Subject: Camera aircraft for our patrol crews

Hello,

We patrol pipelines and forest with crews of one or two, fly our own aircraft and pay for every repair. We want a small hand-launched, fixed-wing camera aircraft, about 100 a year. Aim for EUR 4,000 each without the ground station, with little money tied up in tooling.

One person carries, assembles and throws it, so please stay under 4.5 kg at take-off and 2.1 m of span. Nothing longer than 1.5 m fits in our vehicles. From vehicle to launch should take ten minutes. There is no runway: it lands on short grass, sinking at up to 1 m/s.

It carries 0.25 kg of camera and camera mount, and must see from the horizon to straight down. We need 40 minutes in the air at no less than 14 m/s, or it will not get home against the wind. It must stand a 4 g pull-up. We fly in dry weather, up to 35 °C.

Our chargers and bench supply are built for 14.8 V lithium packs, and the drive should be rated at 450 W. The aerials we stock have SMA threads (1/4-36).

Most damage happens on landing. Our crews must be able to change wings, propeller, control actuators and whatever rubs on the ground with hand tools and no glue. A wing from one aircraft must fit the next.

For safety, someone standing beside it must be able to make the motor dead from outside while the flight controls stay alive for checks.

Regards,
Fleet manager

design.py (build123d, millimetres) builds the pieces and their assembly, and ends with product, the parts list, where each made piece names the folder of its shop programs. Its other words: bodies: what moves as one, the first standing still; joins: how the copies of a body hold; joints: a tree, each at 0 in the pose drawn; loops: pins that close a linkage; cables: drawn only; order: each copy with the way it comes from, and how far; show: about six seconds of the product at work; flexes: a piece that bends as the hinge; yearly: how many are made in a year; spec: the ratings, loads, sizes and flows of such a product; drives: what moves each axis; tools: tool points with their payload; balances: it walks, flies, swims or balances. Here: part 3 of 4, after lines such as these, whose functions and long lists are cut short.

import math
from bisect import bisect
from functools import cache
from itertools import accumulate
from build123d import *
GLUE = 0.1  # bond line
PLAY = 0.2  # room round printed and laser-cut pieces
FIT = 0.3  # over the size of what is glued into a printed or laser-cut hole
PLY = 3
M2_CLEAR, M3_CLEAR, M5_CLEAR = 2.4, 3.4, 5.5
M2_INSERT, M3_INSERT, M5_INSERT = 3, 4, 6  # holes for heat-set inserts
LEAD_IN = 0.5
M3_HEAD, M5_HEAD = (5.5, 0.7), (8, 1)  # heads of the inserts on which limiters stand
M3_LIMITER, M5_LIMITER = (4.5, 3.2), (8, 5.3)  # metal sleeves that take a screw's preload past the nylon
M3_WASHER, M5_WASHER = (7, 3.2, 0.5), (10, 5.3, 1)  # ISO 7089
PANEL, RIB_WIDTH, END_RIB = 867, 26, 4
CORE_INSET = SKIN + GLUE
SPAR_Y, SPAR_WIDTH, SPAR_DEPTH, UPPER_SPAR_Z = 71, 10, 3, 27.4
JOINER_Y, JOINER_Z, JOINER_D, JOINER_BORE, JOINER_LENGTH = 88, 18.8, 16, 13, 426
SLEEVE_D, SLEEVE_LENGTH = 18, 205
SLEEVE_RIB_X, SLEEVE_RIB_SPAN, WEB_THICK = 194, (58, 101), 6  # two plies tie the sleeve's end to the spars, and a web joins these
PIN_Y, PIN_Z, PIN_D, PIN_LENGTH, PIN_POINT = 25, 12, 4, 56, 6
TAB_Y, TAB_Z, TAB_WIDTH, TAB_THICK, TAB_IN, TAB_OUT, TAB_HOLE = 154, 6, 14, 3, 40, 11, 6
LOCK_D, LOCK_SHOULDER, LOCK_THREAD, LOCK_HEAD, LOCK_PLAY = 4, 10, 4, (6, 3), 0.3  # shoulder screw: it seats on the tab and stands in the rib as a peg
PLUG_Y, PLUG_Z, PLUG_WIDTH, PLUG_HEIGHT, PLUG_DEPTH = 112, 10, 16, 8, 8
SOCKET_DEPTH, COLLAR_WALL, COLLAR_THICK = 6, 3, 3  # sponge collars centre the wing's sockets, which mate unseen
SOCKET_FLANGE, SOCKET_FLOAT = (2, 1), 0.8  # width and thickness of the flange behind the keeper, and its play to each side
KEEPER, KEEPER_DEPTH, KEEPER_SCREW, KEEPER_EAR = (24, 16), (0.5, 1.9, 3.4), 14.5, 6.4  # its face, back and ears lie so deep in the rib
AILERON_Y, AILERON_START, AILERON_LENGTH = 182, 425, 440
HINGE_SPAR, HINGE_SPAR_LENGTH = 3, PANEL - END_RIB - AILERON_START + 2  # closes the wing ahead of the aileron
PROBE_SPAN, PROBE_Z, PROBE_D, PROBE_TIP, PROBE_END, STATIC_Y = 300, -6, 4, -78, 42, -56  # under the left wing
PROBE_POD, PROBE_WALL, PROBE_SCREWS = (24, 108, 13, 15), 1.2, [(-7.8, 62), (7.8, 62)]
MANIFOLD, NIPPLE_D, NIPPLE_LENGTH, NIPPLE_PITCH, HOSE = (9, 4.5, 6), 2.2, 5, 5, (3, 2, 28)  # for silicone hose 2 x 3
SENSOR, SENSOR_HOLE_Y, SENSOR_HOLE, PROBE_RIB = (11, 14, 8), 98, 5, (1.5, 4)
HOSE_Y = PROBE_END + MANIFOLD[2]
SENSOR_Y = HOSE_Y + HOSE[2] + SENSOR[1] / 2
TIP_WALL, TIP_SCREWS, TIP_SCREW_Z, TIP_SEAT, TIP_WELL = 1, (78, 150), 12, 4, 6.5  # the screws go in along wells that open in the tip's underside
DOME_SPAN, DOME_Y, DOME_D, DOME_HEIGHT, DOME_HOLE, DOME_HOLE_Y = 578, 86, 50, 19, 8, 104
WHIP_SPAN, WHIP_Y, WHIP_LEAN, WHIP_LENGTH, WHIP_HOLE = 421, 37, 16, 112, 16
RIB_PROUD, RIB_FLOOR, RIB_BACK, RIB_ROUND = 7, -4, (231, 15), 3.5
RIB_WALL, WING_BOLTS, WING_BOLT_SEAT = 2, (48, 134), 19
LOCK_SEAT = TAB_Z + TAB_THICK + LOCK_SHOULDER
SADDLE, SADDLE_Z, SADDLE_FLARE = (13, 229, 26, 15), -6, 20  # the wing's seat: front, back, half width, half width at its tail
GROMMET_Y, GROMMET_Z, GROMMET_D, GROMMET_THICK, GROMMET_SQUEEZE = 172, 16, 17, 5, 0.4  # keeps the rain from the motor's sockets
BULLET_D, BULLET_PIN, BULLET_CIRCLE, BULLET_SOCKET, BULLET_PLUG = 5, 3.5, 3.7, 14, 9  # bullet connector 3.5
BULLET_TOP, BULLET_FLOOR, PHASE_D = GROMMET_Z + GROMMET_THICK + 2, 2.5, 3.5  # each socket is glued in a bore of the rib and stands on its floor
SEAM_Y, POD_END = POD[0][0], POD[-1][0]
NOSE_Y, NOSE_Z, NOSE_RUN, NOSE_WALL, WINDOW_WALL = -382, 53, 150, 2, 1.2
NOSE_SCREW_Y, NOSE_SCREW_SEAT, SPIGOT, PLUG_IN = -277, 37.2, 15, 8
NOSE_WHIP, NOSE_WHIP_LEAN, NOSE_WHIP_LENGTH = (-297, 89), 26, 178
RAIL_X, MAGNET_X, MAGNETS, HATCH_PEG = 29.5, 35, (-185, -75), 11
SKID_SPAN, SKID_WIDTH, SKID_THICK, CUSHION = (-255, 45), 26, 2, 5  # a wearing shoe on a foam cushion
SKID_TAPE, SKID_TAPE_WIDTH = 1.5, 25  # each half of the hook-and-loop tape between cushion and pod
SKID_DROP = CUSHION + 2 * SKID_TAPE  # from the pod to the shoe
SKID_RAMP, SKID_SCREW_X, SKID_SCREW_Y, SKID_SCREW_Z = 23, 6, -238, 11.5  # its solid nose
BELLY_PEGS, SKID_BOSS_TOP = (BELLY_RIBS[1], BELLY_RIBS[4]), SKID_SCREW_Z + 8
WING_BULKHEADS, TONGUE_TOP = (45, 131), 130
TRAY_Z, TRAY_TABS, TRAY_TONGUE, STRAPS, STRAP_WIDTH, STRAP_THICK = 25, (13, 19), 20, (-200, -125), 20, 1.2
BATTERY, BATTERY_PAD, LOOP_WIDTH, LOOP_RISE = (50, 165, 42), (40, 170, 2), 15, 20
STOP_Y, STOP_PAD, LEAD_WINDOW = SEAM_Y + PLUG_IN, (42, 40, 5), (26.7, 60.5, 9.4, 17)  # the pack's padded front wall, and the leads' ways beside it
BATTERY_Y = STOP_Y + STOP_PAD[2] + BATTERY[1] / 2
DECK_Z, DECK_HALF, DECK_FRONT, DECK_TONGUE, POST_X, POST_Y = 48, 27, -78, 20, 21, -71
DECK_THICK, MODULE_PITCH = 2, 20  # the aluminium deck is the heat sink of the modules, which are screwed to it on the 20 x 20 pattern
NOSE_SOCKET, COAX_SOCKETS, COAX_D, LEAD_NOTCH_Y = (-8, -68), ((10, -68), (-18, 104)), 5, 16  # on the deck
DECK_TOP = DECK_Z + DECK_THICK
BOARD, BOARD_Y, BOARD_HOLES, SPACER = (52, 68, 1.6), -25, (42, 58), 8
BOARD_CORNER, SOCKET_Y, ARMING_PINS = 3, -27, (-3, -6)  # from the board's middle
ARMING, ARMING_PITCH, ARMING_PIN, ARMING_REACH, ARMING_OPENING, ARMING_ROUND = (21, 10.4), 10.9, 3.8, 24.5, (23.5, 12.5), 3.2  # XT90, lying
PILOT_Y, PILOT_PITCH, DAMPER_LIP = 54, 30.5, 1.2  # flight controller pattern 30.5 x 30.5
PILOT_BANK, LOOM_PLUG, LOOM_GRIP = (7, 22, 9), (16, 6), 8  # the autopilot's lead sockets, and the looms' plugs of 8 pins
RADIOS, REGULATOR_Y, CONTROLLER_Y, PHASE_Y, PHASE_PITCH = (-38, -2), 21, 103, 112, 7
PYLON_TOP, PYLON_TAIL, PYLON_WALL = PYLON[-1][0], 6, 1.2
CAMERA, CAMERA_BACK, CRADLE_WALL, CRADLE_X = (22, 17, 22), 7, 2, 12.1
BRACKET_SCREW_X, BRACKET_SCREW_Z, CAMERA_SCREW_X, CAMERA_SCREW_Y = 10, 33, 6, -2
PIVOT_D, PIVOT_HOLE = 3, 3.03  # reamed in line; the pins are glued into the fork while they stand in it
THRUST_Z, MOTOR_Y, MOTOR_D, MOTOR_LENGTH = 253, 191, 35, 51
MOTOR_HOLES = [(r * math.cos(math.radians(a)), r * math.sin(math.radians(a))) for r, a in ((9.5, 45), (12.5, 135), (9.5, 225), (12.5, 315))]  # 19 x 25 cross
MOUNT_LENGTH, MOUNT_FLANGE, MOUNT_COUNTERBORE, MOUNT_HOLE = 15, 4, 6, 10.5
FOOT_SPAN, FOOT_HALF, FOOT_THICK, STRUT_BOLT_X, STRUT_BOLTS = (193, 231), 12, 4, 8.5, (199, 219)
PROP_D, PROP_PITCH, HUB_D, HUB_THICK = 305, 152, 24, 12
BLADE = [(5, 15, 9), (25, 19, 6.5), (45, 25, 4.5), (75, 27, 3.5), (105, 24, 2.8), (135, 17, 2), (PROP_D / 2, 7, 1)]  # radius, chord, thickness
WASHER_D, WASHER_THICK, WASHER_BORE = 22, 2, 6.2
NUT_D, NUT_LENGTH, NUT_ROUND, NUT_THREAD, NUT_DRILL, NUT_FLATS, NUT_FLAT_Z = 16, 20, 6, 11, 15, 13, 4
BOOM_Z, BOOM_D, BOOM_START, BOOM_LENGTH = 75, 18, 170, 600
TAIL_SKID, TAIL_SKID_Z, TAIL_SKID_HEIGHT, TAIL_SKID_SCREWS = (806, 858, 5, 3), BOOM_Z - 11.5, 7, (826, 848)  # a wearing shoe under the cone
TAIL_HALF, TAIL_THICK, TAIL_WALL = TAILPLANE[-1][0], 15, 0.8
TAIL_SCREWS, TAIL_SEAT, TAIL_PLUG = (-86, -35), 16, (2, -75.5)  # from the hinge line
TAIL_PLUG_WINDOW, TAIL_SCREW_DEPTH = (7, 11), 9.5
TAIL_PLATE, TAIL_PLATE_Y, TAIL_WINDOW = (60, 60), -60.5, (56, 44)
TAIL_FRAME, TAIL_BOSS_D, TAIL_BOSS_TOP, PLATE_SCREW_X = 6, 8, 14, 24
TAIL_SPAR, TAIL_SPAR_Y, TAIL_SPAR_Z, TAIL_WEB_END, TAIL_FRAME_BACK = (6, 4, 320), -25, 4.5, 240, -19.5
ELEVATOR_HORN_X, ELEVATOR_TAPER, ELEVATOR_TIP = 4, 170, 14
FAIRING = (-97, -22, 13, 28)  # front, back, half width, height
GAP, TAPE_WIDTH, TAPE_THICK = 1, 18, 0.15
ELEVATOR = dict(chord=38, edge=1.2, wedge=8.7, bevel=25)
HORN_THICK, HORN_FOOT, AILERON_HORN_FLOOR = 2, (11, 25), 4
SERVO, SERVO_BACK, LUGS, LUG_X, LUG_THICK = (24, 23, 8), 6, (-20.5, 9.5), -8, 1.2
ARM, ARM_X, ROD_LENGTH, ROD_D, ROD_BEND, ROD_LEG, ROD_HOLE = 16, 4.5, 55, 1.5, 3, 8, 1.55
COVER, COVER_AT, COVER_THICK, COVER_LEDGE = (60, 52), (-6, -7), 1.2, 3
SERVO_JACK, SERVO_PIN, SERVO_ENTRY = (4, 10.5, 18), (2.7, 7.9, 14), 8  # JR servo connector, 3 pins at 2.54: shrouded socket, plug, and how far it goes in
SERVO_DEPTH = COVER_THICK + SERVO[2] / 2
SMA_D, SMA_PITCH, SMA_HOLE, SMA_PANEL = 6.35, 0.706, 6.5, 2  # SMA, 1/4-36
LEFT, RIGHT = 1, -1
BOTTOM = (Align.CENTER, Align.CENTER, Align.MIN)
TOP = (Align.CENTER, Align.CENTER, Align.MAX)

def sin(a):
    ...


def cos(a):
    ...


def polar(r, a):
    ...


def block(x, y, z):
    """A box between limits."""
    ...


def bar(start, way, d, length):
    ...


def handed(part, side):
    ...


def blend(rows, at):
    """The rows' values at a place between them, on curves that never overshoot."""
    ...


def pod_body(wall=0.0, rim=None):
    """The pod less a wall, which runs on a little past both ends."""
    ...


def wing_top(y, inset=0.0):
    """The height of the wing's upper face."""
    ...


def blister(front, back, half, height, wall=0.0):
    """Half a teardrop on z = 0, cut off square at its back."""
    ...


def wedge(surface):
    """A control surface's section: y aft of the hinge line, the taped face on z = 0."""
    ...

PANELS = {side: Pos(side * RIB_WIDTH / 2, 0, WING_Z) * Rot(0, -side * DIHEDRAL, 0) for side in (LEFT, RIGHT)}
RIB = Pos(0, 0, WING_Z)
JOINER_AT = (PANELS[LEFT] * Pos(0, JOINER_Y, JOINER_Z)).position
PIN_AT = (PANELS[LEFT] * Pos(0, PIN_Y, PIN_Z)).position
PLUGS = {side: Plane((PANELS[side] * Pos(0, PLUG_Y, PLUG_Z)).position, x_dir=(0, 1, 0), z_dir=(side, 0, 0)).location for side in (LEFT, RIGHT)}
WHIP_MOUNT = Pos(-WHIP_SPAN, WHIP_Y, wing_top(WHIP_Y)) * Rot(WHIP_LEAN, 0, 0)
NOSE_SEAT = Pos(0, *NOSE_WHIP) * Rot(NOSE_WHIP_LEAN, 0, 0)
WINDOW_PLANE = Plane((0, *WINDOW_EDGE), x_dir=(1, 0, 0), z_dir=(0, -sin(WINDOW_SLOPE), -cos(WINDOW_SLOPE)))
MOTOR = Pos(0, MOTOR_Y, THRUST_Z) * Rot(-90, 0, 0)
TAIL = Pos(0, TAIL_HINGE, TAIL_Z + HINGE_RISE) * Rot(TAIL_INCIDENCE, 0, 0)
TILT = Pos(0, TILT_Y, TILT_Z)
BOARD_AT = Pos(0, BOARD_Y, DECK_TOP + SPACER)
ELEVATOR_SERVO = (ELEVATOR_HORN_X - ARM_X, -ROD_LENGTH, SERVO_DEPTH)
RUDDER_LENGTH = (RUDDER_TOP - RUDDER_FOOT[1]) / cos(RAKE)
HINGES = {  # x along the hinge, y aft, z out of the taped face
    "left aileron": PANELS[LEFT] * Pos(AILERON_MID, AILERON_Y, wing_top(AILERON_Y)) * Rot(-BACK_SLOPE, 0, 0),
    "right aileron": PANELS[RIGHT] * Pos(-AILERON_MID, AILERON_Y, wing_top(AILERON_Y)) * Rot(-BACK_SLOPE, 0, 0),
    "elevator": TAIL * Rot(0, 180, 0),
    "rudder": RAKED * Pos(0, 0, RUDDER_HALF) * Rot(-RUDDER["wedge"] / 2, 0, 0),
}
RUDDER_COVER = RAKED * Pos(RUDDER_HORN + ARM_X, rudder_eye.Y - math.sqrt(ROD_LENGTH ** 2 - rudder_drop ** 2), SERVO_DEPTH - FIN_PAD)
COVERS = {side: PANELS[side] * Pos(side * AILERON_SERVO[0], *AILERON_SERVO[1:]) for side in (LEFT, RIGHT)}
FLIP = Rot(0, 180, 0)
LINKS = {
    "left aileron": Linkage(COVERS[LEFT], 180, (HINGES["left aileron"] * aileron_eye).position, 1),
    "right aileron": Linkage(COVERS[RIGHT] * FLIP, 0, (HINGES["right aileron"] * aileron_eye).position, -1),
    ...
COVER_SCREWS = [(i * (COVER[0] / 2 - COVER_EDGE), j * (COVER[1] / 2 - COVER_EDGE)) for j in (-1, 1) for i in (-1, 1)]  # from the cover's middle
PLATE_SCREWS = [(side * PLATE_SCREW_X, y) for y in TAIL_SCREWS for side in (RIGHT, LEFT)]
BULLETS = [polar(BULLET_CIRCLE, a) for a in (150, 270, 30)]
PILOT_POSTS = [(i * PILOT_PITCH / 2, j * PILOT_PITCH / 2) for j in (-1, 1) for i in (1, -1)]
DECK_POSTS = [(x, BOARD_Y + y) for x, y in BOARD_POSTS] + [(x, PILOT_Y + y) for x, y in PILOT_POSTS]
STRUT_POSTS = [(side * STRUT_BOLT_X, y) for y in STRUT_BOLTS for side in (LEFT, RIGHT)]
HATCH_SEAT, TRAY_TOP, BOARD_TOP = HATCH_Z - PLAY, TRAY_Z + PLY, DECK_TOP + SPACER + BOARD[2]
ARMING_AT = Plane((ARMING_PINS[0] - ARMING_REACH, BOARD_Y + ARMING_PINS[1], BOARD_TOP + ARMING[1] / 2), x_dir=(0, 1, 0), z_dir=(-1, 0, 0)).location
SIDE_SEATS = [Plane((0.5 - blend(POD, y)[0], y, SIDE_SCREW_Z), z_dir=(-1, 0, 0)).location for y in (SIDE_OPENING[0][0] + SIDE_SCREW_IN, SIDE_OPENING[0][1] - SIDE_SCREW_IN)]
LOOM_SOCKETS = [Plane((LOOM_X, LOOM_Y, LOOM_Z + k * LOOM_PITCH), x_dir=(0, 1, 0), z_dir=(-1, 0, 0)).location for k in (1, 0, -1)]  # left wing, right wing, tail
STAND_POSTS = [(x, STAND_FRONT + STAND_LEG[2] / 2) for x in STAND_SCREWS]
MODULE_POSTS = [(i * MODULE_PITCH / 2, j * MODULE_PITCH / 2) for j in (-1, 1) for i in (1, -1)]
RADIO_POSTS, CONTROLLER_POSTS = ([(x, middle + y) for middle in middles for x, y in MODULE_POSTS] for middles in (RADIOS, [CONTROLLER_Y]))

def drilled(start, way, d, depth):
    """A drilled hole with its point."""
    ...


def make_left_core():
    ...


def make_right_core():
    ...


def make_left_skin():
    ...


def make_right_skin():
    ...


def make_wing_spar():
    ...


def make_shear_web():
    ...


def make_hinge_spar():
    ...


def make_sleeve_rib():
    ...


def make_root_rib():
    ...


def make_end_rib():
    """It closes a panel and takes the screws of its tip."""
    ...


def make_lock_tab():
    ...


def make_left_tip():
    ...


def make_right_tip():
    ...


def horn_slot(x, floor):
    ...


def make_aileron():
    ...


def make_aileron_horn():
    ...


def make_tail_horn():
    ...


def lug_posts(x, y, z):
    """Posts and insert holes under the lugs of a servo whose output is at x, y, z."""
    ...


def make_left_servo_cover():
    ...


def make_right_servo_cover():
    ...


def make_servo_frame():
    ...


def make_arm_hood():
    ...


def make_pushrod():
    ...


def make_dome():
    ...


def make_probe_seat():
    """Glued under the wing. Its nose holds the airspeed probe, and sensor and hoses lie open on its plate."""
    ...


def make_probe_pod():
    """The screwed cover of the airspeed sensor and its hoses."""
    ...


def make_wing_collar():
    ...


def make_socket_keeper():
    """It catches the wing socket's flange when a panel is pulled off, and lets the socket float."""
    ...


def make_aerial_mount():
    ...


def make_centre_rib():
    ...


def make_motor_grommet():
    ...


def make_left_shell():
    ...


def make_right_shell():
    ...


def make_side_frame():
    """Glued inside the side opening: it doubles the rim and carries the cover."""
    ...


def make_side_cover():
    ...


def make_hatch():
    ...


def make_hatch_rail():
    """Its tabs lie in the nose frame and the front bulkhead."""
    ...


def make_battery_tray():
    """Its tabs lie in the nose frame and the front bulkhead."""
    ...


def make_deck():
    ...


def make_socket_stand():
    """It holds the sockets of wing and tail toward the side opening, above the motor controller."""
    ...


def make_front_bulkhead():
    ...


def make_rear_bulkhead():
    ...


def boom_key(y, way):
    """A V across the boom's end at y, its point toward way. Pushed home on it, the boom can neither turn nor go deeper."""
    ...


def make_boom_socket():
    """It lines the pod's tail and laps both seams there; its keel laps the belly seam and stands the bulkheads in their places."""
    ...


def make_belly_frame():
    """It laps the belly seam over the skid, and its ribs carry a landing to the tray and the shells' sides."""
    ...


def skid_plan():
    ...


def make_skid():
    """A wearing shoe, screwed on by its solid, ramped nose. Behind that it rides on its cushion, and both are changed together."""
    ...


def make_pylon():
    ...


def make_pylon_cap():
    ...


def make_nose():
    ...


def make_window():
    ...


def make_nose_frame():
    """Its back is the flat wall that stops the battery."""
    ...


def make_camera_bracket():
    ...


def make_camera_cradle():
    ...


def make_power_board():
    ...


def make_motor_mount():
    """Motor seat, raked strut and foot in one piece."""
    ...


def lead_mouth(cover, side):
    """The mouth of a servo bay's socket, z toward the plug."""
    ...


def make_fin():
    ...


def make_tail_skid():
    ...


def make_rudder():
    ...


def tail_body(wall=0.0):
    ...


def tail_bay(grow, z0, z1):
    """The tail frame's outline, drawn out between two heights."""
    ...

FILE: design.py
def tailplane_half(side):
    """A hollow shell that slides onto the spar and closes round the tail frame."""
    spar, edge, reach = Vector(0, TAIL_SPAR_Y, TAIL_SPAR_Z), TAIL_PLATE[0] / 2, TAIL_SPAR[2] / 2
    with BuildPart() as ribs:
        add([tail_bay(GLUE + 1, -1, 20), block((edge, TAIL_WEB_END), (TAIL_SPAR_Y - TAIL_WALL / 2, TAIL_SPAR_Y + TAIL_WALL / 2), (-1, 20))])
        add([bar(spar, (1, 0, 0), TAIL_SPAR[0] + 2, reach), block((0, reach), (TAIL_SPAR_Y - 1.5, TAIL_SPAR_Y + 1.5), (-1, 2))])
        add(tail_bay(GLUE, -2, 21), mode=Mode.SUBTRACT)
        add([bar((edge - 1, y, 6), (1, 0, 0), 7, 3) for y in (-75, -60, -45)], mode=Mode.SUBTRACT)  # lets the powder out
    with BuildPart() as room:
        add(tail_body(TAIL_WALL) & block((-1, TAIL_HALF - 2), (-120, 1), (-1, 20)))
        add(ribs.part, mode=Mode.SUBTRACT)
    with BuildPart() as half:
        add(tail_body() & block((GLUE / 2, TAIL_HALF + 1), (-120, 1), (-1, 20)))
        add(room.part, mode=Mode.SUBTRACT)
        add([tail_bay(GLUE, -1, 2), bar(spar, (1, 0, 0), TAIL_SPAR[0] + FIT, reach + 3)], mode=Mode.SUBTRACT)
        add([bar((0, y, 5), (0, 0, 1), TAIL_BOSS_D + 2 * PLAY, 15) for y in TAIL_SCREWS], mode=Mode.SUBTRACT)
        if side == LEFT:
            with BuildSketch(Plane.XY.offset(5)):  # the servo arm's slot
                with Locations((0, -ROD_LENGTH)):
                    RectangleRounded(19, 24, 3)
            extrude(amount=15, mode=Mode.SUBTRACT)
    return handed(half.part, side)


def make_left_tailplane():
    return tailplane_half(LEFT)


def make_right_tailplane():
    return tailplane_half(RIGHT)


def make_tail_frame():
    """It holds the spar and carries it to the two screws in the fin."""
    plate_back = TAIL_PLATE_Y + TAIL_PLATE[1] / 2 + PLAY
    with BuildPart() as frame:
        add(tail_bay(0, COVER_THICK, COVER_THICK + TAIL_FRAME))
        add(tail_bay(0, 0, 2 * TAIL_SPAR_Z) & block((-40, 40), (plate_back, 0), (-1, 20)))
        with BuildSketch():
            with Locations((0, TAIL_PLATE_Y)):
                RectangleRounded(*TAIL_WINDOW, 3)
            with Locations(*PLATE_SCREWS):
                Circle(M2_INSERT / 2)
        extrude(amount=10, mode=Mode.SUBTRACT)
        with BuildSketch(Plane.XY.offset(COVER_THICK)):
            with Locations(*[(0, y) for y in TAIL_SCREWS]):
                Circle(TAIL_BOSS_D / 2)
        extrude(amount=TAIL_BOSS_TOP - COVER_THICK)
        with Locations(*[(0, y, TAIL_BOSS_TOP) for y in TAIL_SCREWS]):
            Hole((M3_LIMITER[0] + FIT) / 2)
        add(bar((-40, TAIL_SPAR_Y, TAIL_SPAR_Z), (1, 0, 0), TAIL_SPAR[0] + FIT, 80), mode=Mode.SUBTRACT)
    return frame.part


def make_tail_plate():
    posts, holes = lug_posts(*ELEVATOR_SERVO)
    with BuildPart() as plate:
        with BuildSketch():
            with Locations((0, TAIL_PLATE_Y)):
                RectangleRounded(*TAIL_PLATE, 4)
            with Locations(*[(0, y) for y in TAIL_SCREWS]):
                Circle(M3_LIMITER[0] / 2 + FIT, mode=Mode.SUBTRACT)
            with Locations(*PLATE_SCREWS):
                Circle(M2_CLEAR / 2, mode=Mode.SUBTRACT)
            with Locations(TAIL_PLUG):
                RectangleRounded(*TAIL_PLUG_WINDOW, 1, mode=Mode.SUBTRACT)
        extrude(amount=COVER_THICK)
        add(posts)
        add(holes, mode=Mode.SUBTRACT)
    return plate.part


def make_tail_fairing():
    front, back, half, height = FAIRING
    lift = Pos(ELEVATOR_HORN_X / 2, 0, 10)
    with BuildPart() as wells:
        add([bar((0, y, TAIL_BOSS_TOP), (0, 0, 1), TAIL_BOSS_D, height) for y in TAIL_SCREWS])
        add([bar((0, y, TAIL_SEAT - 0.7), (0, 0, 1), M3_WASHER[0] + 2.4, height) for y in TAIL_SCREWS])
        add(lift * blister(front, back, half, height - 10, 0.5), mode=Mode.INTERSECT)
    with BuildPart() as fairing:
        add(lift * blister(front, back, half, height - 10))
        add(lift * blister(front, back, half, height - 10, 1), mode=Mode.SUBTRACT)
        add(Pos(0, 0, FIT) * tail_body(), mode=Mode.SUBTRACT)
        add(wells.part)
        for y in TAIL_SCREWS:
            add([bar((0, y, TAIL_SEAT), (0, 0, 1), M3_WASHER[0] + 2 * PLAY, height), bar((0, y, 0), (0, 0, 1), M3_LIMITER[0] + FIT, height)], mode=Mode.SUBTRACT)
    return fairing.part


def elevator_corner(side):
    """Start, middle and end of the arc that sweeps the trailing edge in to a tip."""
    run, drop = TAIL_HALF - ELEVATOR_TAPER, ELEVATOR["chord"] - ELEVATOR_TIP
    radius = (run ** 2 + drop ** 2) / (2 * drop)
    return [(side * (ELEVATOR_TAPER + d), ELEVATOR["chord"] - radius + math.sqrt(radius ** 2 - d ** 2)) for d in (0, run / 2, run)]


def make_elevator():
    with BuildPart() as elevator:
        with BuildSketch(Plane.YZ):
            Polygon(*wedge(ELEVATOR), align=None)
        extrude(amount=TAIL_HALF, both=True)
        with BuildSketch():
            with BuildLine():
                left, right = ThreePointArc(*elevator_corner(LEFT)), ThreePointArc(*elevator_corner(RIGHT))
                Line(left @ 0, right @ 0)
                Polyline(left @ 1, (TAIL_HALF, 0), (-TAIL_HALF, 0), right @ 1)
            make_face()
        extrude(amount=10, both=True, mode=Mode.INTERSECT)
        add(horn_slot(-ELEVATOR_HORN_X, 1), mode=Mode.SUBTRACT)
    return elevator.part


# ================================================================ bought units, modelled to their outer sizes
def tube(d, bore, length, lead_in=0.0):
    with BuildPart() as part:
        Cylinder(d / 2, length, align=BOTTOM)
        if lead_in:
            chamfer(part.edges().filter_by(GeomType.CIRCLE), lead_in)
        Hole(bore / 2)
    return part.part


def insert(d, length, head=None):
    with BuildPart() as part:
        Cylinder((d + 1) / 2, length, align=TOP)
        if head:
            Cylinder(head[0] / 2, head[1], align=TOP)
        Hole(d / 2)
    return part.part


def unit(x, y, z, radius=1.0):
    with BuildPart() as part:
        Box(x, y, z, align=BOTTOM)
        fillet(part.edges().filter_by(Axis.Z), radius)
    return part.part


def hexagon(flats, bore, length):
    with BuildPart() as part:
        with BuildSketch():
            RegularPolygon(flats / 2, 6, major_radius=False)
            Circle(bore / 2, mode=Mode.SUBTRACT)
        extrude(amount=length)
    return part.part


def screw(d, length, head, high, socket, rounded=0.0):
    with BuildPart() as part:
        Cylinder(head / 2, high, align=BOTTOM)
        if rounded:
            fillet(part.edges().sort_by(Axis.Z)[-1], rounded)
        Cylinder(d / 2, length, align=TOP)
        chamfer(part.edges().sort_by(Axis.Z)[0], 0.12 * d)
        with BuildSketch(Plane.XY.offset(high)):
            RegularPolygon(socket / 2, 6, major_radius=False)
        extrude(amount=-high / 2, mode=Mode.SUBTRACT)
    return part.part


def make_lock_screw():
    with BuildPart() as part:
        add(screw(3, LOCK_SHOULDER + LOCK_THREAD, *LOCK_HEAD, 2.5))
        Cylinder(LOCK_D / 2, LOCK_SHOULDER, align=TOP)
    return part.part


def module(x, y, z):
    """A unit on an aluminium base at z = 0, tapped M2 on the 20 x 20 pattern."""
    with BuildPart() as part:
        add(unit(x, y, z, 2))
        with Locations(*MODULE_POSTS):
            Cylinder(1, 4, align=BOTTOM, mode=Mode.SUBTRACT)
    return part.part


def skid_layer(top, bottom, width):
    """A layer between pod and skid; top and bottom are its distances from the pod."""
    with BuildPart() as layer:
        add(skid_plan() & block((-width / 2, width / 2), (SKID_SPAN[0] + SKID_RAMP + 1, POD_END), (-10, 50)))
        add(pod_body(-bottom), mode=Mode.INTERSECT)
        add(pod_body(-top - GLUE), mode=Mode.SUBTRACT)
    return layer.part


def make_skid_cushion():
    return skid_layer(2 * SKID_TAPE, SKID_DROP - GLUE, 40)


def make_skid_hook_tape():
    return skid_layer(0, SKID_TAPE, SKID_TAPE_WIDTH)


def make_skid_loop_tape():
    return skid_layer(SKID_TAPE, 2 * SKID_TAPE, SKID_TAPE_WIDTH)


def make_motor_stator():
    with BuildPart() as stator:
        Cylinder(MOTOR_D / 2, 7, align=BOTTOM)
        chamfer(stator.edges().filter_by(GeomType.CIRCLE).sort_by(Axis.Z)[-1], 1)
        Cylinder(7, 38, align=BOTTOM)
        with BuildSketch(Plane.XY.offset(12)):  # twelve teeth
            Circle(13.8)
            with PolarLocations(11.5, 12, 15):
                Rectangle(6, 1.2, mode=Mode.SUBTRACT)
        extrude(amount=24)
        with BuildSketch(Plane.XY.offset(9.5)):  # their windings
            with PolarLocations(10, 12):
                Rectangle(4.5, 3.4)
        extrude(amount=29)
        Hole(4.8)
        add([bar((0, 0, z), (0, 0, 1), 10.99, 5) for z in (0, 33)] + [bar((x, y, 0), (0, 0, 1), 3, 6) for x, y in MOTOR_HOLES], mode=Mode.SUBTRACT)
    return stator.part


def make_motor_bell():
    with BuildPart() as bell:
        with BuildSketch(Plane.XZ):
            r, end = MOTOR_D / 2, MOTOR_LENGTH
            Polygon((0, -3), (2.5, -3), (2.5, -1.25), (2, -1.25), (2, -0.5), (2.5, -0.5), (2.5, 38), (3.4, 38), (3.4, 42), (r - 1, 42), (r - 1, 8), (r, 8), (r, 43), (r - 4, 47),
                    (10, 47), (10, end), (3, end), (3, end + 22.3), (2.3, end + 23), (0, end + 23), align=None)
        revolve(axis=Axis.Z)
        with BuildSketch(Plane.XY.offset(12)):  # fourteen magnets
            with PolarLocations(15.4, 14):
                Rectangle(2.4, 5)
        extrude(amount=24)
        with BuildSketch(Plane.XY.offset(41)):  # cooling holes
            with PolarLocations(13, 6):
                Circle(2.5)
        extrude(amount=7, mode=Mode.SUBTRACT)
    return bell.part


def make_propeller():
    """It turns left as seen from behind, which tightens its nut, and drives the air aft."""
    with BuildPart() as propeller:
        Cylinder(HUB_D / 2, HUB_THICK, rotation=(0, 0, 90))
        sections = []
        for radius in (BLADE[0][0] + (BLADE[-1][0] - BLADE[0][0]) * k / 10 for k in range(11)):
            chord, thick = blend(BLADE, radius)
            twist = math.degrees(math.atan2(PROP_PITCH, 2 * math.pi * radius)) * min(radius / 50, 1) ** 1.5
            outline = Edge.make_spline([(0, chord / 2 * cos(a), thick / 2 * sin(a) * (1 + 0.3 * cos(a))) for a in range(0, 360, 30)], periodic=True, parameters=list(range(13)))
            sections.append(Pos(radius, 0, 0) * Rot(-twist, 0, 0) * Wire([outline]))
        blade = Solid.make_loft(sections)
        add(blade)
        add(Rot(0, 0, 180) * blade)
        Cylinder(3.05, HUB_THICK, mode=Mode.SUBTRACT)
    return propeller.part


def make_propeller_washer():
    with BuildPart() as washer:
        Cylinder(WASHER_D / 2, WASHER_THICK, align=BOTTOM)
        chamfer(washer.edges().sort_by(Axis.Z)[-1], LEAD_IN)
        Hole(WASHER_BORE / 2)
    return washer.part


def make_propeller_nut():
    with BuildPart() as nut:
        Cylinder(NUT_D / 2, NUT_LENGTH, align=BOTTOM)
        fillet(nut.edges().sort_by(Axis.Z)[-1], NUT_ROUND)
        chamfer(nut.edges().sort_by(Axis.Z)[0], LEAD_IN)
        add([drilled(Vector(), Vector(0, 0, 1), 5, NUT_DRILL), bar((0, 0, 0), (0, 0, 1), 6, NUT_THREAD)], mode=Mode.SUBTRACT)
        add([block((side * NUT_FLATS / 2, side * NUT_D), (-NUT_D, NUT_D), (NUT_FLAT_Z, NUT_LENGTH)) for side in (LEFT, RIGHT)], mode=Mode.SUBTRACT)
    return nut.part

def make_servo_case():
    with BuildPart() as case:
        add(block((-SERVO[0], 0), (SERVO_BACK - SERVO[1], SERVO_BACK), (-SERVO[2] / 2, SERVO[2] / 2)))
        fillet(case.edges().filter_by(Axis.X), 1)
        with BuildSketch():
            with Locations((LUG_X, sum(LUGS) / 2)):
                SlotCenterToCenter(LUGS[1] - LUGS[0], 5.6, rotation=90)
            with Locations(*[(LUG_X, y) for y in LUGS]):
                Circle(M2_CLEAR / 2, mode=Mode.SUBTRACT)
        extrude(amount=LUG_THICK / 2, both=True)
        add(bar((0, 0, 0), (-1, 0, 0), 4.05, 5), mode=Mode.SUBTRACT)
    return case.part


def make_servo_output():
    with BuildPart() as output:
        add(bar((-5, 0, 0), (1, 0, 0), 4, 5 + ARM_X))
        add(bar((ARM_X, 0, 0), (-1, 0, 0), 2, 5), mode=Mode.SUBTRACT)
    return output.part


def make_servo_arm():
    with BuildPart() as arm:
        with BuildSketch(Plane.YZ.offset(ARM_X - HORN_THICK / 2)):
            Polygon((-3.3, 0), (3.3, 0), (2.5, ARM), (-2.5, ARM), align=None)
            with Locations((0, ARM)):
                Circle(2.5)
                Circle(ROD_HOLE / 2, mode=Mode.SUBTRACT)
        extrude(amount=HORN_THICK)
        add(bar((1, 0, 0), (1, 0, 0), 7, ARM_X))
        add([bar((0, 0, 0), (1, 0, 0), 4, ARM_X), bar((0, 0, 0), (1, 0, 0), 2.2, 8)], mode=Mode.SUBTRACT)
    return arm.part


def make_camera():
    front = CAMERA_BACK - CAMERA[1]
    with BuildPart() as camera:
        add(block((-CAMERA[0] / 2, CAMERA[0] / 2), (front, CAMERA_BACK), (-CAMERA[2] / 2, CAMERA[2] / 2)))
        fillet(camera.edges().filter_by(Axis.Y), 2)
        add([bar((0, front, 0), (0, -1, 0), 12, 4), bar((0, front - 4, 0), (0, -1, 0), 15, 5)])
        add([bar((0, front - 9, 0), (0, 1, 0), 11, 1)] + [bar((side * CAMERA_SCREW_X, CAMERA_SCREW_Y, -CAMERA[2] / 2), (0, 0, 1), 2, 4) for side in (LEFT, RIGHT)], mode=Mode.SUBTRACT)
    return camera.part


def make_aerial_socket():
    with BuildPart() as socket:
        add(Pos(0, 0, -SMA_PANEL - 2) * hexagon(8, 1, 2))
        add([bar((0, 0, -SMA_PANEL), (0, 0, 1), SMA_D, 11), bar((0, 0, -SMA_PANEL - 7), (0, 0, 1), 4, 7)])
    return socket.part


def aerial(profile):
    with BuildPart() as whip:
        with BuildSketch(Plane.XZ) as outline:
            Polygon((0, 6), (SMA_D / 2, 6), (SMA_D / 2, 0), *profile, (0, profile[-1][1]), align=None)
            fillet(outline.vertices().group_by(Axis.Y)[-1].sort_by(Axis.X)[-1], 2.5)
        revolve(axis=Axis.Z)
    return whip.part


def make_nose_aerial():
    return aerial([(5, 0), (5, 14), (4.2, 17), (5, 20), (5, 60), (3.2, NOSE_WHIP_LENGTH)])


def make_wing_aerial():
    return aerial([(4.2, 0), (4.2, 9), (1.6, 11), (1.6, 25), (4.2, 28), (3, WHIP_LENGTH)])


def make_battery():
    with BuildPart() as battery:
        Box(*BATTERY, align=BOTTOM)
        fillet(battery.edges(), 3)
    return battery.part


def make_strap():
    with BuildPart() as strap:
        with BuildSketch(Plane.XZ):
            high = BATTERY[2] + BATTERY_PAD[2] + PLY
            with Locations((0, high / 2)):
                RectangleRounded(BATTERY[0] + 2 * STRAP_THICK, high + 2 * STRAP_THICK, 2)
                RectangleRounded(BATTERY[0], high, 0.5, mode=Mode.SUBTRACT)
        extrude(amount=STRAP_WIDTH / 2, both=True)
    return strap.part


def make_autopilot():
    with BuildPart() as autopilot:
        with BuildSketch():
            RectangleRounded(38, 38, 3)
            with Locations(*PILOT_POSTS):
                Circle(2, mode=Mode.SUBTRACT)
        extrude(amount=BOARD[2])
        Box(20, 20, 7, align=BOTTOM)  # shielded processor and sensors
        with PolarLocations(15.5, 4):
            Box(*PILOT_BANK, align=BOTTOM)  # lead sockets
    return autopilot.part


def make_damper():
    with BuildPart() as damper:
        Cylinder(3, BOARD[2] + 2 * DAMPER_LIP, align=BOTTOM)
        add(Pos(0, 0, DAMPER_LIP) * tube(7, 4, BOARD[2]), mode=Mode.SUBTRACT)
        Hole(1.55)
    return damper.part


def nipple():
    return tube(NIPPLE_D, 1.2, NIPPLE_LENGTH)


def make_airspeed_sensor():
    """It hangs under z = 0, its two nipples toward the probe."""
    with BuildPart() as sensor:
        add(Pos(0, 0, -SENSOR[2]) * unit(*SENSOR))
        add([Pos(side * NIPPLE_PITCH / 2, -SENSOR[1] / 2, PROBE_Z + GLUE + PROBE_WALL) * Rot(90, 0, 0) * nipple() for side in (LEFT, RIGHT)])
    return sensor.part


def make_airspeed_probe():
    """Along z from its tip: the mouth takes the total pressure, four holes in the wall the static pressure."""
    length = PROBE_END - PROBE_TIP
    with BuildPart() as probe:
        Cylinder(PROBE_D / 2, length, align=BOTTOM)
        fillet(probe.edges().sort_by(Axis.Z)[0], 1.2)
        with Locations((0, 0, length)):
            Box(*MANIFOLD, align=BOTTOM)
        add([Pos(side * NIPPLE_PITCH / 2, 0, length + MANIFOLD[2]) * nipple() for side in (LEFT, RIGHT)])
        add(bar((0, 0, 0), (0, 0, 1), 1.2, 10), mode=Mode.SUBTRACT)
        add([bar(polar(1.2, a) + (0, 0, STATIC_Y - PROBE_TIP), polar(1, a), 0.8, 2) for a in range(45, 360, 90)], mode=Mode.SUBTRACT)
    return probe.part


def make_locating_pin():
    with BuildPart() as pin:
        with BuildSketch(Plane.XZ):
            r, end = PIN_D / 2, PIN_LENGTH / 2
            Polygon((0, -end), (0.4, -end), (r, PIN_POINT - end), (r, end - PIN_POINT), (0.4, end), (0, end), align=None)
        revolve(axis=Axis.Z)
    return pin.part


def make_boom():
    with BuildPart() as boom:
        add(Pos(0, BOOM_START, BOOM_Z) * Rot(-90, 0, 0) * tube(BOOM_D, BOOM_D - 2, BOOM_LENGTH, LEAD_IN))
        add([boom_key(BOOM_START, 1), boom_key(BOOM_START + BOOM_LENGTH, -1)], mode=Mode.SUBTRACT)
    return boom.part


def make_battery_loop():
    with BuildPart() as loop:
        with BuildSketch(Plane.XZ):
            for grow, mode in ((0.8, Mode.ADD), (0, Mode.SUBTRACT)):
                RectangleRounded(BATTERY[0] + 2 * grow, 2 * (BATTERY[2] + LOOP_RISE + grow), LOOP_RISE - 2 + grow, mode=mode)
        extrude(amount=LOOP_WIDTH / 2, both=True)
        split(bisect_by=Plane.XY.offset(5))
    return loop.part


def make_coax_socket():
    with BuildPart() as socket:
        Cylinder(COAX_D / 2, DECK_THICK + 2, align=TOP)
        Cylinder(3.5, 2, align=BOTTOM)
        Hole(1.5)
    return socket.part


def make_coax_plug():
    with BuildPart() as plug:
        Cylinder(2.25, 7, align=BOTTOM)
        Cylinder(1.5, 3, align=TOP)
        chamfer(plug.edges().sort_by(Axis.Z)[0], LEAD_IN)
    return plug.part


def make_motor_socket():
    with BuildPart() as socket:
        Cylinder(BULLET_D / 2, BULLET_SOCKET, align=TOP)
        Hole(BULLET_PIN / 2, 8)
    return socket.part


def make_motor_plug():
    with BuildPart() as plug:
        Cylinder(BULLET_D / 2, BULLET_PLUG, align=BOTTOM)
        Cylinder(BULLET_PIN / 2, 7, align=TOP)
        chamfer(plug.edges().sort_by(Axis.Z)[0], LEAD_IN)
    return plug.part


def make_motor_controller():
    with BuildPart() as controller:
        add(module(27, 44, 8))
        with Locations((0, -1, 8)):
            with GridLocations(0, 4, 1, 4):  # fins, along the air from the scoop
                Box(25, 1.5, 3, align=BOTTOM)
        with Locations((0, PHASE_Y - CONTROLLER_Y, 4 + BULLET_SOCKET)):  # three bullet sockets
            with GridLocations(PHASE_PITCH, 0, 3, 1):
                Cylinder(BULLET_D / 2, BULLET_SOCKET, align=TOP)
                Cylinder(BULLET_PIN / 2, 8, align=TOP, mode=Mode.SUBTRACT)
    return controller.part


def plug_key(x, y, nose, socket):
    """Under z = 0: a plug's keyed nose with its tapered end, or the room that a socket has for it."""
    with BuildPart() as part:
        with BuildSketch() as key:
            wall = 0.8 if socket else 0.85
            Rectangle(x - 2 * wall, y - 2 * wall)
            chamfer(key.vertices().group_by(Axis.X)[-1], min(x, y) / 5)
        extrude(amount=-nose)
        if not socket:
            taper = min(min(x, y) / 5, 1.2)
            with BuildSketch(Plane.XY.offset(-nose)):
                Rectangle(x - 2 * wall - 2 * taper, y - 2 * wall - 2 * taper)
            with BuildSketch(Plane.XY.offset(1)):
                spread = taper * ((nose + 1) / 2 - 1)
                Rectangle(x - 2 * wall + 2 * spread, y - 2 * wall + 2 * spread)
            loft(mode=Mode.INTERSECT)
    return part.part


def connector(x, y, z, nose, socket):
    """A keyed plug on z = 0 with its nose downward, or the socket under z = 0 that takes it."""
    with BuildPart() as part:
        Box(x, y, z, align=TOP if socket else BOTTOM)
        add(plug_key(x, y, nose, socket), mode=Mode.SUBTRACT if socket else Mode.ADD)
    return part.part


def make_wing_socket():
    rim, thick = SOCKET_FLANGE
    with BuildPart() as socket:
        with Locations((0, 0, COLLAR_THICK - SOCKET_DEPTH)):
            Box(PLUG_WIDTH + 2 * rim, PLUG_HEIGHT + 2 * rim, thick, align=BOTTOM)
        Box(PLUG_WIDTH, PLUG_HEIGHT, SOCKET_DEPTH, align=TOP)
        add(plug_key(PLUG_WIDTH, PLUG_HEIGHT, 4, True), mode=Mode.SUBTRACT)
    return socket.part


def servo_key(play):
    """A servo plug's housing with its two bevelled edges, pushed home into a socket whose mouth is at z = 0."""
    with BuildPart() as key:
        with BuildSketch(Plane.XY.offset(-SERVO_ENTRY)) as outline:
            Rectangle(SERVO_PIN[0] + play, SERVO_PIN[1] + play)
            chamfer(outline.vertices().group_by(Axis.X)[-1], 0.6)
        extrude(amount=SERVO_PIN[2])
    return key.part


def make_servo_socket():
    with BuildPart() as socket:
        Box(*SERVO_JACK, align=TOP)
        add(servo_key(GLUE), mode=Mode.SUBTRACT)
    return socket.part


def make_arming_plug():
    with BuildPart() as plug:
        add(connector(*ARMING, 19, 9, False))
        with BuildSketch(Plane.XZ):
            with Locations((0, 24)):
                Circle(9)
                Circle(5, mode=Mode.SUBTRACT)
        extrude(amount=2, both=True)
    return plug.part


def make_rod_keeper():
    with BuildPart() as keeper:
        with BuildSketch(Plane.XZ):
            Polygon((3, 0), (2, 0), (ROD_D / 2 - 0.04, 0.7), (ROD_D / 2 - 0.04, 1), (2, 0.25), (3, 0.25), align=None)
        revolve(axis=Axis.Z)
    return keeper.part


def make_shaft_clip():
    with BuildPart() as clip:
        with BuildSketch():
            Circle(4.5)
            Circle(2, mode=Mode.SUBTRACT)
            Rectangle(6, 3.4, align=(Align.MIN, Align.CENTER), mode=Mode.SUBTRACT)
        extrude(amount=0.7)
    return clip.part


def make_tape(length):
    with BuildPart() as tape:
        Box(length, TAPE_WIDTH, TAPE_THICK, align=BOTTOM)
    return tape.part


# ================================================================ assembly
SIDES = (LEFT, RIGHT)
UP = Rot(180, 0, 0)
STAND = Plane.YZ.location  # stands a flat piece up along y
SLEEVES = {side: Plane((side * (JOINER_AT.X + 0.4), JOINER_Y, JOINER_AT.Z), z_dir=(side, 0, 0)).location for side in SIDES}
NOSE_SCREWS = [Plane((side * NOSE_SCREW_SEAT, NOSE_SCREW_Y, NOSE_Z), z_dir=(side, 0, 0)).location for side in SIDES]
BRACKET_SCREWS = [Plane((side * BRACKET_SCREW_X, SEAM_Y, BRACKET_SCREW_Z), z_dir=(0, -1, 0)).location for side in SIDES]
AERIALS = [NOSE_SEAT, PANELS[RIGHT] * WHIP_MOUNT * Pos(0, 0, 4)]
DOME = PANELS[LEFT] * Pos(DOME_SPAN, DOME_Y, wing_top(DOME_Y))
BATTERY_SOCKET = Pos(0, BOARD_Y + SOCKET_Y, BOARD_TOP + 12)
PILOT_Z = DECK_TOP + SPACER + DAMPER_LIP
LOOM_PLUGS = [*LOOM_SOCKETS, Pos(*NOSE_SOCKET, DECK_TOP + 3)]  # left wing, right wing, tail, nose
PHASE_PLUGS = [Pos(k * PHASE_PITCH, PHASE_Y, DECK_TOP + 4 + BULLET_SOCKET) for k in (-1, 0, 1)]
PROBE = PANELS[LEFT] * Pos(PROBE_SPAN, 0, 0)
BAYS = {"left aileron": (COVERS[LEFT], LEFT), "right aileron": (COVERS[RIGHT], RIGHT), "rudder": (RUDDER_COVER, RIGHT)}
LEAD_PLUGS = {name: lead_mouth(*bay) for name, bay in BAYS.items()}
COVER_SEATS = [place * Pos(side * COVER_AT[0] + x, COVER_AT[1] + y, -SERVO_DEPTH) * UP for place, side in BAYS.values() for x, y in COVER_SCREWS] + [TAIL * Pos(x, y) * UP for x, y in PLATE_SCREWS]
MOTOR_PLUGS = [RIB * Pos(at.X, GROMMET_Y + at.Y, BULLET_TOP) for at in BULLETS]
KEEPER_SEATS = [PLUGS[side] * Pos(x, 0, -KEEPER_DEPTH[2]) for side in SIDES for x in (-KEEPER_SCREW, KEEPER_SCREW)]
TIP_SEATS = [PANELS[side] * Plane((side * (PANEL + TIP_SEAT), y, TIP_SCREW_Z), z_dir=(side, 0, 0)).location for side in SIDES for y in TIP_SCREWS]
HUB_Z = MOTOR_LENGTH + HUB_THICK
PIVOT_END = CRADLE_X - CRADLE_WALL / 2 + PLAY


def upright(y):
    return Plane.XZ.offset(-y - PLY).location


if __name__ == "__main__":
    m3x6, button3x8, m3x8, lock_screw = screw(3, 6, 5.7, 1.65, 2, 1.3), screw(3, 8, 5.7, 1.65, 2, 1.3), screw(3, 8, 5.5, 3, 2.5), make_lock_screw()
    m3x5, m3x25, m3x30, m5x35 = screw(3, 5, 5.6, 2.4, 2, 1.2), screw(3, 25, 5.5, 3, 2.5), screw(3, 30, 5.5, 3, 2.5), screw(5, 35, 8.5, 5, 4)
    m2x4, m2x5, m2x6, m2x8 = (screw(2, length, 4, 1.6, 1.5, 0.8) for length in (4, 5, 6, 8))
    insert2, insert3, long_insert3, insert5 = insert(2, 3), insert(3, 4), insert(3, 6, M3_HEAD), insert(5, 8, M5_HEAD)
    wing_limiter, strut_limiter, tail_limiter = tube(*M5_LIMITER, WING_BOLT_SEAT - SADDLE_Z), tube(*M3_LIMITER, RIB_BACK[1] - SADDLE_Z), tube(*M3_LIMITER, TAIL_SEAT)
    washer3, washer5, hose, socket_keeper, loom_socket = tube(*M3_WASHER), tube(*M5_WASHER), tube(*HOSE), make_socket_keeper(), connector(*LOOM_PLUG, SOCKET_DEPTH, 3, True)
    magnet, dowel, keeper, spar = Cylinder(3, 3, align=BOTTOM), Cylinder(PIVOT_D / 2, 6, align=BOTTOM), make_rod_keeper(), make_wing_spar()
    post, spacer, damper, rail = hexagon(5.5, 3, DECK_Z - TRAY_TOP), hexagon(5.5, 3, SPACER), make_damper(), make_hatch_rail()
    root_rib, lock_tab, sleeve, aileron, aileron_horn, tail_horn = make_root_rib(), make_lock_tab(), tube(SLEEVE_D, JOINER_D + GLUE, SLEEVE_LENGTH), make_aileron(), make_aileron_horn(), make_tail_horn()
    case, output, arm, pushrod, hood, strap = make_servo_case(), make_servo_output(), make_servo_arm(), make_pushrod(), make_arm_hood(), make_strap()
    right_cover, aerial_socket, aerial_nut, aileron_tape = make_right_servo_cover(), make_aerial_socket(), hexagon(8, SMA_D, 2), make_tape(AILERON_LENGTH - 4)
    wing_plug, wing_socket = connector(PLUG_WIDTH, PLUG_HEIGHT, PLUG_DEPTH, 4, False), make_wing_socket()
    inner_ring, outer_ring, radio = tube(6.9, 5, 5), tube(11, 7.3, 5), module(28, 32, 9)
    lead_socket, lead_plug, servo_frame = make_servo_socket(), servo_key(0), make_servo_frame()
    motor_socket, motor_plug, loom_plug, coax_socket, coax_plug = make_motor_socket(), make_motor_plug(), connector(*LOOM_PLUG, LOOM_GRIP, 3, False), make_coax_socket(), make_coax_plug()
    shear_web, sleeve_rib, end_rib, hinge_spar, wing_collar = make_shear_web(), make_sleeve_rib(), make_end_rib(), make_hinge_spar(), make_wing_collar()
    ailerons, links = [HINGES["left aileron"], HINGES["right aileron"]], LINKS.values()
    assembly = Compound(children=[
        Pos() * make_left_shell(),  # Left shell-1
        Pos() * make_right_shell(),  # Right shell-1
        upright(WING_BULKHEADS[0]) * make_front_bulkhead(),  # Front bulkhead-1
        upright(WING_BULKHEADS[1]) * make_rear_bulkhead(),  # Rear bulkhead-1
        Pos() * make_boom_socket(),  # Boom socket-1
        Pos() * make_side_frame(),  # Side frame-1
        Pos() * make_side_cover(),  # Side cover-1
        *[place * m2x5 for place in SIDE_SEATS],  # Side screw
        *[place * Pos(0, 0, -2) * insert2 for place in SIDE_SEATS],  # Side insert
        Pos(0, 0, HATCH_SEAT - PLY) * rail,  # Hatch rail-1
        Pos(0, 0, HATCH_SEAT) * FLIP * rail,  # Hatch rail-2
        Pos() * make_hatch(),  # Hatch-1
        *[Pos(side * MAGNET_X, y, z) * magnet for z in (HATCH_SEAT - PLY, HATCH_SEAT) for side in SIDES for y in MAGNETS],  # Magnet
        Pos() * make_belly_frame(),  # Belly frame-1
        Pos() * make_skid(),  # Skid-1
        Pos() * make_skid_cushion(),  # Skid cushion-1
        Pos() * make_skid_hook_tape(),  # Skid hook tape-1
        Pos() * make_skid_loop_tape(),  # Skid loop tape-1
        *[Pos(side * SKID_SCREW_X, SKID_SCREW_Y, SKID_SCREW_Z) * UP * m2x8 for side in SIDES],  # Skid screw
        *[Pos(side * SKID_SCREW_X, SKID_SCREW_Y, SKID_BOSS_TOP) * insert2 for side in SIDES],  # Skid insert
        Pos() * make_pylon(),  # Pylon-1
        *[Pos(0, y, PYLON_TOP) * insert5 for y in WING_BOLTS],  # Wing insert
        *[Pos(x, y, PYLON_TOP) * long_insert3 for x, y in STRUT_POSTS],  # Strut insert
        Pos() * make_pylon_cap(),  # Pylon cap-1
        Pos(0, 0, TRAY_Z) * make_battery_tray(),  # Battery tray-1
        Pos(0, BATTERY_Y, TRAY_TOP) * unit(*BATTERY_PAD, 3),  # Battery pad-1
        Pos(0, BATTERY_Y, TRAY_TOP + BATTERY_PAD[2]) * make_battery(),  # Battery-1
        Pos(0, STOP_Y, TRAY_TOP + BATTERY_PAD[2] + BATTERY[2] / 2) * Rot(-90, 0, 0) * unit(*STOP_PAD, 3),  # Stop pad-1
        Pos(0, sum(STRAPS) / 2, TRAY_TOP + BATTERY_PAD[2]) * make_battery_loop(),  # Battery loop-1
        *[Pos(0, y, TRAY_Z) * strap for y in STRAPS],  # Battery strap
        *[Pos(side * POST_X, POST_Y, TRAY_TOP) * post for side in SIDES],  # Deck post
        *[Pos(side * POST_X, POST_Y, TRAY_Z) * UP * button3x8 for side in SIDES],  # Post screw
        *[Pos(side * POST_X, POST_Y, DECK_TOP) * button3x8 for side in SIDES],  # Deck screw
        Pos(0, 0, DECK_Z) * make_deck(),  # Deck-1
        *[Pos(x, y, DECK_TOP) * spacer for x, y in DECK_POSTS],  # Board spacer
        *[Pos(x, y, DECK_TOP + SPACER) * damper for x, y in DECK_POSTS[4:]],  # Damper
        *[Pos(x, y, DECK_Z) * UP * m3x5 for x, y in DECK_POSTS],  # Spacer screw
        *[Pos(x, y, BOARD_TOP) * m3x6 for x, y in DECK_POSTS[:4]],  # Board screw
        *[Pos(x, y, PILOT_Z + BOARD[2] + DAMPER_LIP) * button3x8 for x, y in DECK_POSTS[4:]],  # Autopilot screw
        BOARD_AT * make_power_board(),  # Power board-1
        BATTERY_SOCKET * connector(16, 8, 12, 7, True),  # Battery socket-1
        ARMING_AT * connector(*ARMING, ARMING_REACH - 4, 9, True),  # Arming socket-1
        BATTERY_SOCKET * connector(16, 8, 8, 7, False),  # Battery plug-1
        ARMING_AT * make_arming_plug(),  # Arming plug-1
        Pos(0, PILOT_Y, PILOT_Z) * make_autopilot(),  # Autopilot-1
        Pos(0, REGULATOR_Y, DECK_TOP) * unit(32, 20, 9, 2),  # Servo regulator-1
        LOOM_PLUGS[3] * loom_socket,  # Nose socket-1
        Pos() * make_socket_stand(),  # Socket stand-1
        *[Pos(x, y, DECK_TOP) * UP * insert2 for x, y in STAND_POSTS],  # Stand insert
        *[Pos(x, y, DECK_Z) * UP * m2x5 for x, y in STAND_POSTS],  # Stand screw
        *[place * loom_socket for place in LOOM_SOCKETS],  # Loom socket
        *[place * loom_plug for place in LOOM_PLUGS],  # Loom plug
        *[Pos(x, y, DECK_TOP) * coax_socket for x, y in COAX_SOCKETS],  # Coax socket
        *[Pos(x, y, DECK_TOP + 2) * coax_plug for x, y in COAX_SOCKETS],  # Coax plug
        Pos(0, CONTROLLER_Y, DECK_TOP) * make_motor_controller(),  # Motor controller-1
        Pos(0, RADIOS[0], DECK_Z) * UP * radio,  # Control radio-1
        Pos(0, RADIOS[1], DECK_Z) * UP * radio,  # Video transmitter-1
        *[Pos(x, y, DECK_TOP) * m2x5 for x, y in RADIO_POSTS],  # Radio screw
        *[Pos(x, y, DECK_Z) * UP * m2x5 for x, y in CONTROLLER_POSTS],  # Controller screw
        Pos() * make_nose_frame(),  # Nose frame-1
        Pos() * make_nose(),  # Nose-1
        WINDOW_PLANE.location * make_window(),  # Window-1
        *[place * m3x6 for place in NOSE_SCREWS],  # Nose screw
        *[place * Pos(0, 0, -2) * insert3 for place in NOSE_SCREWS],  # Nose insert
        Pos() * make_camera_bracket(),  # Camera bracket-1
        *[place * Pos(0, 0, 2.5) * m3x6 for place in BRACKET_SCREWS],  # Bracket screw
        *[place * insert3 for place in BRACKET_SCREWS],  # Bracket insert
        TILT * make_camera_cradle(),  # Camera cradle-1
        TILT * make_camera(),  # Camera-1
        *[TILT * Pos(side * CAMERA_SCREW_X, CAMERA_SCREW_Y, -CAMERA[2] / 2 - CRADLE_WALL) * UP * m2x5 for side in SIDES],  # Camera screw
        *[TILT * Pos(side * PIVOT_END, 0, 0) * Rot(0, side * 90, 0) * dowel for side in SIDES],  # Tilt pin
        *[place * aerial_socket for place in AERIALS],  # Aerial socket
        *[place * aerial_nut for place in AERIALS],  # Aerial nut
        AERIALS[0] * Pos(0, 0, 3) * make_nose_aerial(),  # Nose aerial-1
        AERIALS[1] * Pos(0, 0, 3) * make_wing_aerial(),  # Wing aerial-1
        RIB * make_centre_rib(),  # Centre rib-1
        *[RIB * Pos(0, y, SADDLE_Z) * wing_limiter for y in WING_BOLTS],  # Wing limiter
        *[RIB * Pos(0, y, WING_BOLT_SEAT) * washer5 for y in WING_BOLTS],  # Wing washer
        *[RIB * Pos(0, y, WING_BOLT_SEAT + M5_WASHER[2]) * m5x35 for y in WING_BOLTS],  # Wing bolt
        Pos(-JOINER_LENGTH / 2, JOINER_Y, JOINER_AT.Z) * Rot(0, 90, 0) * tube(JOINER_D, JOINER_BORE, JOINER_LENGTH, 2 * LEAD_IN),  # Joiner-1
        Pos(0, PIN_Y, PIN_AT.Z) * Rot(0, 90, 0) * make_locating_pin(),  # Locating pin-1
        *[PLUGS[side] * Pos(0, 0, -SOCKET_DEPTH) * wing_collar for side in SIDES],  # Wing collar
        *[PLUGS[side] * wing_socket for side in SIDES],  # Wing socket
        *[PLUGS[side] * socket_keeper for side in SIDES],  # Socket keeper
        *[place * insert2 for place in KEEPER_SEATS],  # Keeper insert
        *[place * Pos(0, 0, COVER_THICK) * m2x4 for place in KEEPER_SEATS],  # Keeper screw
        *[PLUGS[side] * wing_plug for side in SIDES],  # Wing plug
        PANELS[LEFT] * make_left_core(),  # Left core-1
        PANELS[RIGHT] * make_right_core(),  # Right core-1
        PANELS[LEFT] * make_left_skin(),  # Left skin-1
        PANELS[RIGHT] * make_right_skin(),  # Right skin-1
        *[PANELS[side] * Pos(side * PANEL / 2, SPAR_Y, z) * spar for side in SIDES for z in (CORE_INSET, UPPER_SPAR_Z)],  # Wing spar
        *[PANELS[side] * Pos(side * (SLEEVE_RIB_X + PLY) / 2, SPAR_Y, CORE_INSET + SPAR_DEPTH) * shear_web for side in SIDES],  # Shear web
        *[PANELS[side] * Pos(side * (SLEEVE_RIB_X + PLY) - k * PLY, 0, 0) * STAND * sleeve_rib for side in SIDES for k in (0, 1)],  # Sleeve rib
        *[PANELS[side] * Pos(side * (PANEL - END_RIB - HINGE_SPAR_LENGTH / 2), 0, 0) * hinge_spar for side in SIDES],  # Hinge spar
        *[SLEEVES[side] * sleeve for side in SIDES],  # Joiner sleeve
        *[PANELS[side] * Pos((side - 1) * PLY / 2, 0, 0) * STAND * root_rib for side in SIDES],  # Root rib
        *[PANELS[side] * Pos(side * PANEL - (side + 1) * END_RIB / 2, 0, 0) * STAND * end_rib for side in SIDES],  # End rib
        *[PANELS[side] * Pos(0, TAB_Y, TAB_Z) * Rot(0, 0, 90 - side * 90) * lock_tab for side in SIDES],  # Lock tab
        *[PANELS[side] * Pos(-side * TAB_HOLE, TAB_Y, LOCK_SEAT) * lock_screw for side in SIDES],  # Lock screw
        PANELS[LEFT] * Pos(PANEL, 0, 0) * make_left_tip(),  # Left tip-1
        PANELS[RIGHT] * Pos(-PANEL, 0, 0) * make_right_tip(),  # Right tip-1
        *[place * m3x8 for place in TIP_SEATS],  # Tip screw
        *[place * Pos(0, 0, -TIP_SEAT) * insert3 for place in TIP_SEATS],  # Tip insert
        DOME * make_dome(),  # Dome-1
        DOME * Pos(0, 0, DOME_HEIGHT - 1.5) * UP * Cylinder(12, 10, align=BOTTOM),  # Position receiver-1
        PANELS[RIGHT] * WHIP_MOUNT * make_aerial_mount(),  # Aerial mount-1
        PROBE * make_probe_seat(),  # Probe seat-1
        PROBE * make_probe_pod(),  # Probe pod-1
        *[PROBE * Pos(x, y, PROBE_Z) * UP * insert2 for x, y in PROBE_SCREWS],  # Probe insert
        *[PROBE * Pos(x, y, PROBE_Z - PROBE_WALL) * UP * m2x4 for x, y in PROBE_SCREWS],  # Probe screw
        *[PROBE * Pos(side * NIPPLE_PITCH / 2, HOSE_Y, PROBE_Z) * Rot(-90, 0, 0) * hose for side in SIDES],  # Probe hose
        PROBE * Pos(0, PROBE_TIP, PROBE_Z) * Rot(-90, 0, 0) * make_airspeed_probe(),  # Airspeed probe-1
        PROBE * Pos(0, SENSOR_Y, -GLUE - PROBE_WALL) * make_airspeed_sensor(),  # Airspeed sensor-1
        *[place * aileron for place in ailerons],  # Aileron
        *[place * Pos(-HORN_THICK / 2, 0, 0) * STAND * aileron_horn for place in ailerons],  # Aileron horn
        *[place * aileron_tape for place in ailerons],  # Aileron tape
        *[COVERS[side] * Pos(side * COVER_AT[0], COVER_AT[1], -SERVO_DEPTH) * servo_frame for side in SIDES],  # Servo frame
        *[place * m2x4 for place in COVER_SEATS],  # Cover screw
        *[place * Pos(0, 0, -COVER_THICK) * insert2 for place in COVER_SEATS],  # Cover insert
        *[place * lead_socket for place in LEAD_PLUGS.values()],  # Lead socket
        *[place * lead_plug for place in LEAD_PLUGS.values()],  # Lead plug
        COVERS[LEFT] * make_left_servo_cover(),  # Left servo cover-1
        *[place * right_cover for place in (COVERS[RIGHT], RUDDER_COVER)],  # Right servo cover
        *[place * Pos(side * ARM_X, 0, -SERVO_DEPTH) * FLIP * hood for place, side in BAYS.values()],  # Arm hood
        *[link.case * case for link in links],  # Servo
        *[link.arm * output for link in links],  # Servo output
        *[link.arm * arm for link in links],  # Servo arm
        *[link.arm_screw * m2x5 for link in links],  # Arm screw
        *[place * m2x4 for link in links for place in link.lug_screws],  # Servo screw
        *[place * Pos(0, 0, -LUG_THICK) * insert2 for link in links for place in link.lug_screws],  # Servo insert
        *[link.rod * pushrod for link in links],  # Pushrod
        *[place * keeper for link in links for place in link.keepers],  # Rod keeper
        *[RIB * Pos(x, y, RIB_BACK[1] + FOOT_THICK) * m3x30 for x, y in STRUT_POSTS],  # Strut bolt
        *[RIB * Pos(x, y, SADDLE_Z) * strut_limiter for x, y in STRUT_POSTS],  # Strut limiter
        RIB * Pos(0, GROMMET_Y, GROMMET_Z) * make_motor_grommet(),  # Motor grommet-1
        *[place * motor_socket for place in MOTOR_PLUGS],  # Motor socket
        *[place * motor_plug for place in MOTOR_PLUGS + PHASE_PLUGS],  # Motor plug
        RIB * make_motor_mount(),  # Motor mount-1
        *[MOTOR * Pos(x, y, -MOUNT_FLANGE) * UP * m3x8 for x, y in MOTOR_HOLES],  # Motor screw
        MOTOR * make_motor_stator(),  # Motor stator-1
        MOTOR * make_motor_bell(),  # Motor bell-1
        *[MOTOR * Pos(0, 0, z) * outer_ring for z in (0, 33)],  # Bearing outer ring
        *[MOTOR * Pos(0, 0, z) * inner_ring for z in (0, 33)],  # Bearing inner ring
        MOTOR * Pos(0, 0, -0.5) * tube(6.8, 5.05, 0.5),  # Shaft shim-1
        MOTOR * Pos(0, 0, -1.2) * make_shaft_clip(),  # Shaft clip-1
        MOTOR * Pos(0, 0, MOTOR_LENGTH + HUB_THICK / 2) * make_propeller(),  # Propeller-1
        MOTOR * Pos(0, 0, HUB_Z) * make_propeller_washer(),  # Propeller washer-1

        MOTOR * Pos(0, 0, HUB_Z + WASHER_THICK) * make_propeller_nut(),  # Propeller nut-1
        Pos() * make_boom(),  # Boom-1
        Pos() * make_fin(),  # Fin-1
        *[TAIL * Pos(0, y, 0) * long_insert3 for y in TAIL_SCREWS],  # Tail insert
        Pos() * make_tail_skid(),  # Tail skid-1
        *[Pos(0, y, TAIL_SKID_Z) * UP * insert2 for y in TAIL_SKID_SCREWS],  # Tail skid insert
        *[Pos(0, y, TAIL_SKID_Z - 3) * UP * m2x6 for y in TAIL_SKID_SCREWS],  # Tail skid screw
        TAIL * Pos(TAIL_PLUG) * lead_socket,  # Tail socket-1
        TAIL * Pos(TAIL_PLUG) * lead_plug,  # Tail plug-1
        HINGES["rudder"] * make_rudder(),  # Rudder-1
        HINGES["rudder"] * Pos(RUDDER_LENGTH / 2, 0, 0) * make_tape(160),  # Rudder tape-1
        TAIL * make_left_tailplane(),  # Left tailplane-1
        TAIL * make_right_tailplane(),  # Right tailplane-1
